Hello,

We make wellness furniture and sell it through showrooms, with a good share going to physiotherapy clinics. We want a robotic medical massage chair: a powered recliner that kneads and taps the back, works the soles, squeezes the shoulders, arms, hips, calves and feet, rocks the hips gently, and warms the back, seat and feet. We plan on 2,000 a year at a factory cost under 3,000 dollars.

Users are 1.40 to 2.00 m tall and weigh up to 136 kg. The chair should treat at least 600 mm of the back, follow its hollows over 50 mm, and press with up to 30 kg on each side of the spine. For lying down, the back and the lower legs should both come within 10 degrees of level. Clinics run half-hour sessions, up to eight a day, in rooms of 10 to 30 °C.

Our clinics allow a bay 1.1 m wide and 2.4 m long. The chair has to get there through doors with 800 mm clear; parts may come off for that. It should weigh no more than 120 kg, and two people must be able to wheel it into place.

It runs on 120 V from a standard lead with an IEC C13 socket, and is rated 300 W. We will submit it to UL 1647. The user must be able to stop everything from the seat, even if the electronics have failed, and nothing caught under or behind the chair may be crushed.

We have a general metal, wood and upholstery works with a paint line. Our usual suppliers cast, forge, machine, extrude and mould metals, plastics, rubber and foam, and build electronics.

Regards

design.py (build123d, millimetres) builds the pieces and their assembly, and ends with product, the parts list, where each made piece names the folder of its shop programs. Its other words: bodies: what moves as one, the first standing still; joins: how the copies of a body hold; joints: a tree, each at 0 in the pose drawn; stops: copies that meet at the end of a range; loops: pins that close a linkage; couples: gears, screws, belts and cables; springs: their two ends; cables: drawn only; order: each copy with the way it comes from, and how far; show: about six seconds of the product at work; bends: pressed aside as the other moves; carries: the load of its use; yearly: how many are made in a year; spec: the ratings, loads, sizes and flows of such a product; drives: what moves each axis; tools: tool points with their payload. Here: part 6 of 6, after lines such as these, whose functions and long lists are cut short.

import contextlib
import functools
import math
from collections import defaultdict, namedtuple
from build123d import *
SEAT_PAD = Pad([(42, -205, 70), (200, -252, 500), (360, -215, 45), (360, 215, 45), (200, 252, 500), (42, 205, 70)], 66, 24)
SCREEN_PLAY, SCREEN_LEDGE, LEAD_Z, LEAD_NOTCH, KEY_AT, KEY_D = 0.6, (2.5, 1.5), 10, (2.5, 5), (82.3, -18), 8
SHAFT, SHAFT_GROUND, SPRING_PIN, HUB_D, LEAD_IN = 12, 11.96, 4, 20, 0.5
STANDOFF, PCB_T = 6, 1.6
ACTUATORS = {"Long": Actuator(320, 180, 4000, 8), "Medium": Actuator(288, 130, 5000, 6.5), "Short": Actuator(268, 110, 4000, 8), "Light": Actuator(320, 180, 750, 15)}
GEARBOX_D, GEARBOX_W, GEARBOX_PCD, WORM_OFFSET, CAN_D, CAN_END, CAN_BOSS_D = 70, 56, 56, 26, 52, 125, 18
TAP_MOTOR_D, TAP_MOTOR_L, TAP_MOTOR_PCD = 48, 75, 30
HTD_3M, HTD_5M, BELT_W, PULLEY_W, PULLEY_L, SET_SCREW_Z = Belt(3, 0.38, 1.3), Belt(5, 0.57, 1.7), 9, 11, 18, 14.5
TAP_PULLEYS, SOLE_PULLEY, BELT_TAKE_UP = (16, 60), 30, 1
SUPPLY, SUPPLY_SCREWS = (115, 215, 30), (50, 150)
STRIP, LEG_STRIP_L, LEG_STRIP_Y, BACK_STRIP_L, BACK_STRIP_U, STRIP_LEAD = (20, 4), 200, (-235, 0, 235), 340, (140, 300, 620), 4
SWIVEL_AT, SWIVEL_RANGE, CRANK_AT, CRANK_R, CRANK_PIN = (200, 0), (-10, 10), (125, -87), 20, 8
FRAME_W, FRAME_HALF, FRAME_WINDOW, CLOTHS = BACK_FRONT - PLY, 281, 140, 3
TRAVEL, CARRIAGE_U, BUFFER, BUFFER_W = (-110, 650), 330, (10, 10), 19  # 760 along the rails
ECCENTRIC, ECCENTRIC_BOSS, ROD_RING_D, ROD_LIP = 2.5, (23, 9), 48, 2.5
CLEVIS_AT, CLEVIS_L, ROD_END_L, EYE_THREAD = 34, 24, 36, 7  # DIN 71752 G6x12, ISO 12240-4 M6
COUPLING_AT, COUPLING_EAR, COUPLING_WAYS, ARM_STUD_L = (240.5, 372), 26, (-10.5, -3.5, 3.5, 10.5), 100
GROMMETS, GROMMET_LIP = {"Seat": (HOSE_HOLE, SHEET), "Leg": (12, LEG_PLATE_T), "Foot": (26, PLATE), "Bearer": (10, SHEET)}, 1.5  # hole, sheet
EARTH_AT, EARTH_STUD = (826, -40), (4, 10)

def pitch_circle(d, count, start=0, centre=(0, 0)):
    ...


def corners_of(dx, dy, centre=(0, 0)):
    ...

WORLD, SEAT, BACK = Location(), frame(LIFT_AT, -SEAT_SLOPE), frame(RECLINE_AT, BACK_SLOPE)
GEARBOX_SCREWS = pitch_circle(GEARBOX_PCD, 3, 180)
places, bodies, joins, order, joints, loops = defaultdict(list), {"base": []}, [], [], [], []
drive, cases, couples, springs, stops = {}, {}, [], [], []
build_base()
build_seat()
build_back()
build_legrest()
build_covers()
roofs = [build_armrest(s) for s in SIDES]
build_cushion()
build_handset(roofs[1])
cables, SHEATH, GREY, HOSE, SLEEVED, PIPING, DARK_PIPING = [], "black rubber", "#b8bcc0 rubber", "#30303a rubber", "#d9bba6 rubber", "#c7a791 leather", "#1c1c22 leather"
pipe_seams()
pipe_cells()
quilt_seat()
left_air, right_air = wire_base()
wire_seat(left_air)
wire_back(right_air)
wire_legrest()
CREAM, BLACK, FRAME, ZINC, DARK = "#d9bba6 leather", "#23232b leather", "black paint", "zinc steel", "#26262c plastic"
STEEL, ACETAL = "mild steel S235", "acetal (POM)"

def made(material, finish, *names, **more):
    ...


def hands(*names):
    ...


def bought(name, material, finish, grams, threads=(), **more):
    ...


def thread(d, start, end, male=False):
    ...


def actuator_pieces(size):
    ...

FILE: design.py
def pulley_piece(count, bore, hub, grams):
    return bought(f"timing pulley HTD 3M, {count} teeth, bore {bore}", "aluminium", "aluminium", grams, [thread(4, (hub / 2, 0, SET_SCREW_Z), (bore / 2, 0, SET_SCREW_Z))])


GEARMOTOR = "worm gear motor 24 V 2.5 A, 60:1, 30 rpm, 8 N m, hollow shaft 12, self-locking, with Hall encoder and an index switch on the output"
TAPPING_MOTOR = "dc motor 24 V 2.5 A 45 W, 2250 rpm, 0.19 N m, with Hall sensor"
CLEVIS, ROD_END = "clevis joint DIN 71752 G6x12 with pin and mating eye M6", "rod end ISO 12240-4 M6 male"
pieces = {
    **made(STEEL, FRAME, "Base rail", "Base post", "Top rail", "Base brace", "Base cross tube", "Actuator lug", "Panel lug", "Post", "Pivot boss", "Pivot sleeve",
           "Seat cross tube", "Arm post", "Arm flange", "Seat deck", "Swivel plate", "Rail", "Hoop", "Cheek spacer", "Back bracket",
           "Leg plate", "Leg cross tube", "Leg hanger", "Leg lever", "Guide tube", "Foot lug", "Wheel lug", "Motor bearer", "Torque tube", "Cable trough", "Tier stay", "Roof plate"),
    **made("structural steel S355", FRAME, "Castor lug", "Seat side", "Recline bracket", "Lift bracket", "Back cheek", "Slide tube", "Foot tray", "Heel keel", "Shaft bearer", "Cap bar", "Cap stay"),
    **made("structural steel S355", "#d9bba6 paint", "Shoulder plate"),
    **made("spring steel", "steel", "Rocker spring"),
    **made("steel DC01", FRAME, "Front panel", "Electrics tray"),
    **made(STEEL, ZINC, "Crank shaft", "Crank arm", "Carriage chassis", "Unit plate left", "Unit plate right", "Pivot tube", "Sector", "Massage arm", "Arm plate",
           "Depth bearer", "Guide axle", "Stop arm", "Rocker", "Rocker boss"),
    **made("bolt steel 23MnB4", ZINC, "Pivot pin", "Actuator pin"),
    **made("steel C45", "steel", "Travel shaft", "Depth shaft", "Kneading shaft", "Tapping shaft", "Sole shaft"),
    **made("free-cutting steel 11SMnPb30", ZINC, "Skewed hub", "Eccentric", "Rack"),
    **made("case-hardening steel 16MnCr5", ZINC, "Pinion"),
    **made("aluminium 6061-T6", "aluminium", "Bearing ring", "Tapping housing", "Connecting ring"),
    **made(ACETAL, "white plastic", "Guide wheel", "Slide plug", "Slide bush", "Sole drum"),
    **made("PTFE", "white plastic", "Glide"),
    **made("PA6", DARK, "Roller hub"),
    **made("rubber NR", "black rubber", "Roller tyre"),
    **made("ABS", DARK, *hands("Plinth", "Arm shell"), "Rear cover", "Upper tier shell", "Lower tier shell", "Foot shell", "Handset bezel"),
    **made("ABS V0", DARK, "Electrics hood"),
    **made("ABS", "#4a2410 plastic", *hands("Inlay")),
    **made("ABS", "#cfd2d4 plastic", "Handset case"),
    **made("brass C260", "brass", "Badge"),
    **made("plywood", "birch", *hands("Side board"), "Arm board", "Cap board"),
    **made("plywood", "#d9bba6 paint", "Wing board"),
    **made("plywood", "#202024 paint", "Frame board"),
    **made("foam", "#e8e0c0 foam", *hands("Side foam", "Back foam", "Wing foam", "Cheek foam", "Roof foam"), "Seat foam", "Crown foam", "Head foam", "Neck foam", "Sole foam", "Well foam",
           "Heel foam", "Shoulder foam"),
    **made("foam", "#f0a8b0 foam", "Pump jacket"),
    **made("leather", CREAM, *hands("Side cover", "Back cover", "Wing cover", "Arm cover", "Cheek cover", "Roof cover"), "Seat cover", "Crown cover", "Head cover", "Sole cover",
           "Upper tier cover", "Lower tier cover", "Foot cover", "Arm lining", "Tail flap", "Handset pocket", "Shoulder cover"),
    **made("leather", BLACK, "Neck cover", "Well cover", "Heel cover"),
    **made("fabric", "#1c1c26 fabric", "Roller cloth", "Lumbar flap", "Cap liner", "Drum cloth", "Seat webbing"),
    **made("PVC", BLACK, "Shoulder cell", "Shoulder flap", "Upper calf cell", "Lower calf cell", "Calf back cell", "Foot cell", "Lower arm cell", "Upper arm cell", "Hip cell", flexible=True),
    **made("PVC", CREAM, "Cream shoulder cell", folder="shoulder_cell", flexible=True),
    **made("PVC", CREAM, "Cream shoulder flap", folder="shoulder_flap", flexible=True),
    **made("FR4", "green", "Main board", "Drive board", "Handset board"),
    **made(ACETAL, "white plastic", "Keeper roller"),
    **{piece: {"bought": name} for piece, name in {
        # Screws in tapped holes carry a locking patch, which these names leave out
        "Screw M3": "ISO7045 M3x5", "Short screw M4": "ISO7380 M4x6", "Motor screw": "ISO7380 M4x8", "Screw M4": "ISO7380 M4x10", "Long screw M4": "ISO7380 M4x12",
        "Screw M5": "ISO7380 M5x10", "Tail screw": "ISO7380 M6x25", "Screw M6": "ISO7380 M6x12", "Wing bolt": "ISO4762 M6x55", "Set screw": "ISO4026 M4x5",
        "Sunk screw M3": "ISO10642 M3x8", "Sunk screw M4": "ISO10642 M4x10", "Tier bolt": "ISO10642 M4x45", "Sunk screw M5": "ISO10642 M5x20",
        "Tapping screw": "TAPPING 4.2x13", "Long tapping screw": "TAPPING 4.2x16", "Small tapping screw": "TAPPING 2.9x9.5", "Handset screw": "TAPPING 2.2x6.5",
        "Lock nut M3": "ISO10511 M3", "Lock nut M4": "ISO10511 M4", "Lock nut M6": "ISO7040 M6", "Washer M4": "ISO7089 M4",
        "Crank pin": "ISO2338 8x12", "Stop pin": "ISO2338 8x12", "Pivot clip": "DIN6799 10", "Actuator clip": "DIN6799 8", "Limit magnet": "MAGNET 6x3",
        "Arm bearing inner": "BEARING 6005", "Arm bearing outer": "BEARING 6005", "Tap bearing inner": "BEARING 6001", "Tap bearing outer": "BEARING 6001",
        "Rod bearing inner": "BEARING 6804", "Rod bearing outer": "BEARING 6804"}.items()},
    "Axle screw": bought("shoulder screw ISO 7379 8 x 25, M6", "steel", "blackened steel", 17, [thread(6, (0, 0, -2.6), (0, 0, -11), True)]),
    "Rocker screw": bought("shoulder screw ISO 7379 8 x 12, M6", "steel", "blackened steel", 12, [thread(6, (0, 0, -2.6), (0, 0, -11), True)]),
    "Keeper screw": bought("shoulder screw ISO 7379 8 x 16, M6", "steel", "blackened steel", 13.5, [thread(6, (0, 0, -2.6), (0, 0, -11), True)]),
    "Keeper shim": bought("shim ring DIN 988 6 x 12 x 1", "steel", "steel", 0.7),
    "Arm stud": bought("threaded stud DIN 976 M6 x 100, with locking patch", "steel", ZINC, 17, [thread(6, (0, 0, 0), (0, 0, -ARM_STUD_L), True)]),
    "Washer M6": bought("large washer ISO 7093 M6, 18 x 1.6", "steel", ZINC, 2.8),
    "Wing spacer": bought("spacer sleeve 6.6 x 12 x 15", "steel", ZINC, 9),
    "Spring anchor": bought("grooved pin with neck DIN 1469 4 x 16", "steel", ZINC, 1.5),
    "Trailing clamp": bought("screw-on clamp and cord grip for flat cable 15 x 5", "PA66", "black plastic", 4),
    "Loop clamp": bought("screw-on stand-off cable clamp and cord grip for cable 4, 16 high", "PA66", "black plastic", 3),
    "Arm coupling": bought("keyed plug and socket for three hoses of 6 and a lead of 8 cores", "acetal", "white plastic", 25),
    "Lead grip": bought("moulded-on strain relief and cord grip for a lead of 4", "rubber", "#b8bcc0 rubber", 1, flexible=True),
    "Stop key": bought("latching stop push button 8 mm, normally closed, 24 V 0.2 A", "PA66", "#c0281e plastic", 2, [thread(KEY_D, (0, 0, -1), (0, 0, -9), True)]),
    "Key nut": bought("knurled panel nut M8 x 0.75", "brass", "nickel", 0.6, [thread(KEY_D, (0, 0, 0), (0, 0, 2))]),
    "Leg strip": bought(f"pressure-sensitive safety strip {LEG_STRIP_L} long, 8k2, self-adhesive", "rubber", "black rubber", 16),
    "Back strip": bought(f"pressure-sensitive safety strip {BACK_STRIP_L} long, 8k2, self-adhesive", "rubber", "black rubber", 27),
    "Standoff": bought("hexagon standoff M3 x 6, male and female", "brass", "brass", 1.3, [thread(3, (0, 0, 0), (0, 0, -6), True), thread(3, (0, 0, STANDOFF), (0, 0, 1.5))]),
    "Weld nut": bought("hexagon weld nut DIN 929 M3", "steel", "steel", 0.8, [thread(3, (0, 0, 0), (0, 0, 3))]),
    "Hub circlip": bought("external circlip DIN 471 25 x 1.2", "spring steel", "blackened steel", 2, flexible=True),
    "Eccentric circlip": bought("external circlip DIN 471 20 x 1.2", "spring steel", "blackened steel", 1.3, flexible=True),
    "Rod snap ring": bought("internal circlip without lugs, snap ring SB 32 x 1.5", "spring steel", "blackened steel", 2.4, flexible=True),
    "Spring pin": bought("spring pin ISO 8752 4 x 20", "spring steel", "blackened steel", 1.3),
    "Short spring pin": bought("spring pin ISO 8752 4 x 16", "spring steel", "blackened steel", 1),
    **{f"{name} bush": bought(f"flanged plain bush ISO 3547 {size}, steel with PTFE lining", "steel", "tin", grams)
       for name, size, grams in (("Pivot", "12 x 14 x 12", 4.8), ("Shaft", "12 x 14 x 9", 3.9), ("Rocker", "8 x 10 x 9.5", 2.6))},
    **{f"{name} grommet": bought(f"cable grommet for a hole of {hole} in sheet of {t}", "rubber", "black rubber", hole / 10, flexible=True) for name, (hole, t) in GROMMETS.items()},
    "Harness grommet": bought("slide-in cable grommet and cord grip for a notch 120 x 30", "rubber", "black rubber", 18, flexible=True),
    "Cable clamp": bought("screw-on cable clamp and cord grip, three ways", "PA66", "black plastic", 6),
    "Tube cap": bought("ribbed rubber plug for round tube 28 x 3", "rubber", "black rubber", 3, flexible=True),
    "Clevis eye": bought(CLEVIS, "steel", ZINC, 8, [thread(6, (ROD_RING_D / 2, 0, 0), (ROD_RING_D / 2 - EYE_THREAD, 0, 0), True)]),
    "Clevis": bought(CLEVIS, "steel", ZINC, 19, [thread(6, (CLEVIS_L, 0, 0), (12, 0, 0))]),
    "Rod end": bought(ROD_END, "steel", ZINC, 16, [thread(6, (-12, 0, 0), (-ROD_END_L, 0, 0), True)]),
    "Rod end ball": bought(ROD_END, "bearing steel", "chrome", 5),
    "Ball spacer": bought("spacer sleeve 6.2 x 8.5 x 5", "steel", ZINC, 1),
    **{name: piece for size in ACTUATORS for name, piece in actuator_pieces(size).items()},
    "Gearmotor": bought(GEARMOTOR, "zinc alloy and steel", "zinc alloy", 1100, [thread(5, (x, y, z), (x, y, z + dz)) for x, y in GEARBOX_SCREWS for z, dz in ((0, -10), (-GEARBOX_W, 10))]),
    "Gearmotor sleeve": bought(GEARMOTOR, "steel", "steel", 110),
    "Tapping motor": bought(TAPPING_MOTOR, "steel", "nickel", 520, [thread(4, (x, y, 0), (x, y, -6)) for x, y in pitch_circle(TAP_MOTOR_PCD, 2)]),
    "Tapping motor shaft": bought(TAPPING_MOTOR, "steel", "steel", 12),
    "Motor pulley": pulley_piece(TAP_PULLEYS[0], 6, 14, 7),
    "Tapping pulley": pulley_piece(TAP_PULLEYS[1], SHAFT, 28, 82),
    "Sole pulley": bought(f"timing pulley HTD 5M, {SOLE_PULLEY} teeth, bore {SHAFT}, hub drilled for a cross pin", "aluminium", "aluminium", 52),
    "Tapping belt": bought("timing belt HTD 3M, 9 wide, 240 long", "rubber", "black rubber", 6),
    "Sole belt": bought("timing belt HTD 5M, 9 wide, 330 long", "rubber", "black rubber", 10),
    "Buffer": bought("rubber buffer 10 x 10 with stud M4 x 10", "rubber", "black rubber", 2.5, [thread(4, (0, 0, 0), (0, 0, -10), True)]),
    "Rubber foot": bought("rubber foot 30 x 20 with steel washer, screw-on", "rubber", "black rubber", 15),
    "Toe bumper": bought("self-adhesive rubber bumper 18 x 6", "rubber", "black rubber", 1.5),
    "Air pump": bought("diaphragm air pump with dc motor 24 V 0.8 A, 20 l/min, 40 kPa", "steel and plastic", "nickel", 620),
    "Valve bank": bought("solenoid valve bank, 6 x 3/2-way, venting, 24 V 0.5 A, serial input", "plastic and copper", "white plastic", 210),
    "Power supply": bought("enclosed power supply 120 V to 24 V 14.6 A 350 W, with overload and thermal cut-out", "aluminium", "aluminium", 760, [thread(4, (x, y, 0), (x, y, 6)) for x, y in corners_of(*SUPPLY_SCREWS)]),
    "Mains inlet": bought("mains inlet IEC 60320 C14 with lit two-pole switch and fuse 5 A", "PA66", "black plastic", 28),
    "Earth stud": bought("weld stud ISO 13918 M4 x 10, for the earth", "steel", "copper", 1, [thread(4, (0, 0, 0.8), (0, 0, EARTH_STUD[1]), True)]),
    "Ring terminal": bought("crimp ring terminal M4", "copper", "tin", 0.6),
    "Limit sensor": bought("Hall switch 5 V in a self-adhesive case", "PA66", "black plastic", 3),
    "Speaker": bought("speaker 52 mm 8 ohm 3 W", "steel", "black paint", 55),
    "Heater": bought("heating pad 24 V 6 W with thermostat and thermal fuse, wire on felt", "felt", "grey felt", 18),
    "Foot heater": bought("heating pad 24 V 3 W with thermostat and thermal fuse, wire on felt", "felt", "grey felt", 9),
    "Touchscreen": bought("colour display module with touch glass, 5 V 0.3 A", "glass", "#4f6a58 plastic", 70),
}

RATINGS = {  # rated and peak at the joint in N m or N, speed in degrees or mm a second
    # Actuators: their thrust on the shortest and on the longest lever of the range. Motors: peak is what the bridges' 3.5 A give.
    # Under the heaviest user, recline, travel and depth work between rated and peak at their worst place; the worms hold them at rest.
    "tilt": (1240, 1440, 1.3), "recline": (600, 740, 2.5), "lift": (245, 330, 5.5), "extension": (750, 750, 15), "travel": (530, 750, 47), "depth": (65, 90, 20),
    "kneading": (8, 11, 180), "tapping": (0.65, 0.9, 3600), "rear sole rollers": (8, 11, 180), "swivel": (30, 42, 29)}
USER_KG, ROLLER_KG = 136, 30  # the two rockers lift the user's trunk, an estimate
HEAD = [copy for side in ("left", "right") for copy in bodies[f"{side} rocker"]] + [f"{piece}-{k}" for piece in ("Massage arm", "Rocker screw") for k in (1, 2)]  # what presses the cloths out
LEANING = {"lift": 20, "tilt": 18, "recline": 14}  # the zero-gravity position
PRESSING = ("depth", "left rocker", "right rocker")  # the rollers come forward into the hollow of the back, and stay level with it
TURNED = {"kneading": 1080, "tapping": 1440, "rear sole rollers": 720}
REST = dict.fromkeys([*RATINGS, *PRESSING], 0)

product = {
    "name": "Robotic medical massage chair",
    "yearly": 2000,
    "pieces": pieces,
    "bodies": bodies,
    "joins": joins,
    # Each range is whole by itself. The controller also keeps tilt and recline together under 42 degrees, beyond which the hood presses a back strip;
    # draws the rollers in over the lowest 80 mm of travel, and uses that part only up to the zero-gravity recline;
    # extends the legrest only off the floor; and backs a drive off when its current rises or a strip is pressed; none of this is listed
    "joints": joints,
    "loops": loops,
    "couples": couples,
    "drives": [{"joint": name, "by": drive[name], "rated": rated, "peak": peak, "speed": speed} for name, (rated, peak, speed) in RATINGS.items()],
    "springs": springs,
    "stops": stops + [{"joint": "travel", "at": u - CARRIAGE_U, "between": [f"Guide wheel-{k}", f"Buffer-{k}"]} for k, u in enumerate(TRAVEL, 1)],
    "bends": [[cloth, piece] for cloth in ("Lumbar flap-1", *[f"Roller cloth-{n + 1}" for n in range(CLOTHS)]) for piece in HEAD] + [["Lumbar flap-1", "Seat cover-1"]],
    # Mains: 120 V 2.5 A, inlet with two-pole switch and 5 A fuse -> power supply; earth -> stud on the tray.
    # 24 V 14.6 A, power supply -> main board: its 5 V converter, and a 16 A relay that feeds all else. The relay's coil current runs through a 0.5 A fuse,
    #   the handset lead and the stop key: pressing the key or breaking the lead cuts every drive, pump and heater, and the valves vent, whatever the processors do.
    # Behind the relay, each by one cable of the trunk:
    #   tilt, recline and lift actuators (3.5 A) and the swivel motor (2.5 A) with their Hall counters, and the swivel's index: a DRV8874 each, which reports its current;
    #   two pumps (0.8 A each, one fuse of 3 A), seat heater (0.25 A) and back heaters (0.5 A, one fuse of 1 A): a low-side switch each;
    #   seat and legrest valve banks in a chain, and both back valve banks (0.5 A each, one fuse of 3 A): 24 V and a serial line.
    # 24 V and RS-485, main board -> each drive board, by the flat cable in its trough (fuse 10 A) and the legrest loop (fuse 5 A):
    #   on the carriage: travel, depth, kneading and tapping motors (2.5 A, a DRV8874 each) with their Hall sensors, and the limit sensor. The kneading motor's index
    #     gives the rollers' width; the depth motor's gives one depth, since its shaft turns less than once; its current finds the shoulders;
    #   in the foot box: extension actuator (1.5 A), sole motor and two heaters (a DRV8874 each), and the three leg strips.
    # 5 V from a converter on each board, 2 A on the main board and 1 A on the others: processors, sensors, the back strips, two speakers (a PAM8302 each)
    #   and the handset. With the actuators at rest, all else at its working load takes about 12 A.
    # The lift actuator only pushes, so the legrest comes down by no more than its weight.
    # Air, 40 kPa: left pump -> seat and legrest valve banks -> hip, arm, calf and foot cells; right pump -> back valve banks -> shoulder cells.
    # Worms hold every axis that bears weight, so there are no brakes; the tapping shaft coasts to rest.
    "cables": cables,
    "order": order,
    "show": [
        {"move": {**REST, **LEANING}, "seconds": 1.5},
        {"move": {**REST, **LEANING, "extension": 150, "travel": 250, "kneading": 360, "rear sole rollers": 360, "swivel": 8}, "seconds": 1.5},
        {"move": {**REST, **LEANING, "extension": 150, "kneading": 720, "tapping": 720, "rear sole rollers": 540}, "seconds": 0.8},
        {"move": {**LEANING, **dict.fromkeys(PRESSING, 20), **TURNED, "extension": 150, "travel": -200, "swivel": -8}, "seconds": 1.4},
        {"move": {**REST, **TURNED}, "seconds": 1.5}],
    "tools": [{"on": "Seat cover-1", "at": list((SEAT * Pos(*SWIVEL_AT, SEAT_PAD.depth)).position), "payload_kg": USER_KG},
              *[{"on": f"Rocker screw-{k}", "at": list(place.position), "payload_kg": ROLLER_KG} for k, place in enumerate(places["Rocker screw"], 1)]],
    "carries": [{"on": ["Seat cover-1"], "newtons": round(9.81 * USER_KG)}],
    "spec": {"grams": 120000, "size": [None, 965, None], "volts": 120, "watts": 300},
}
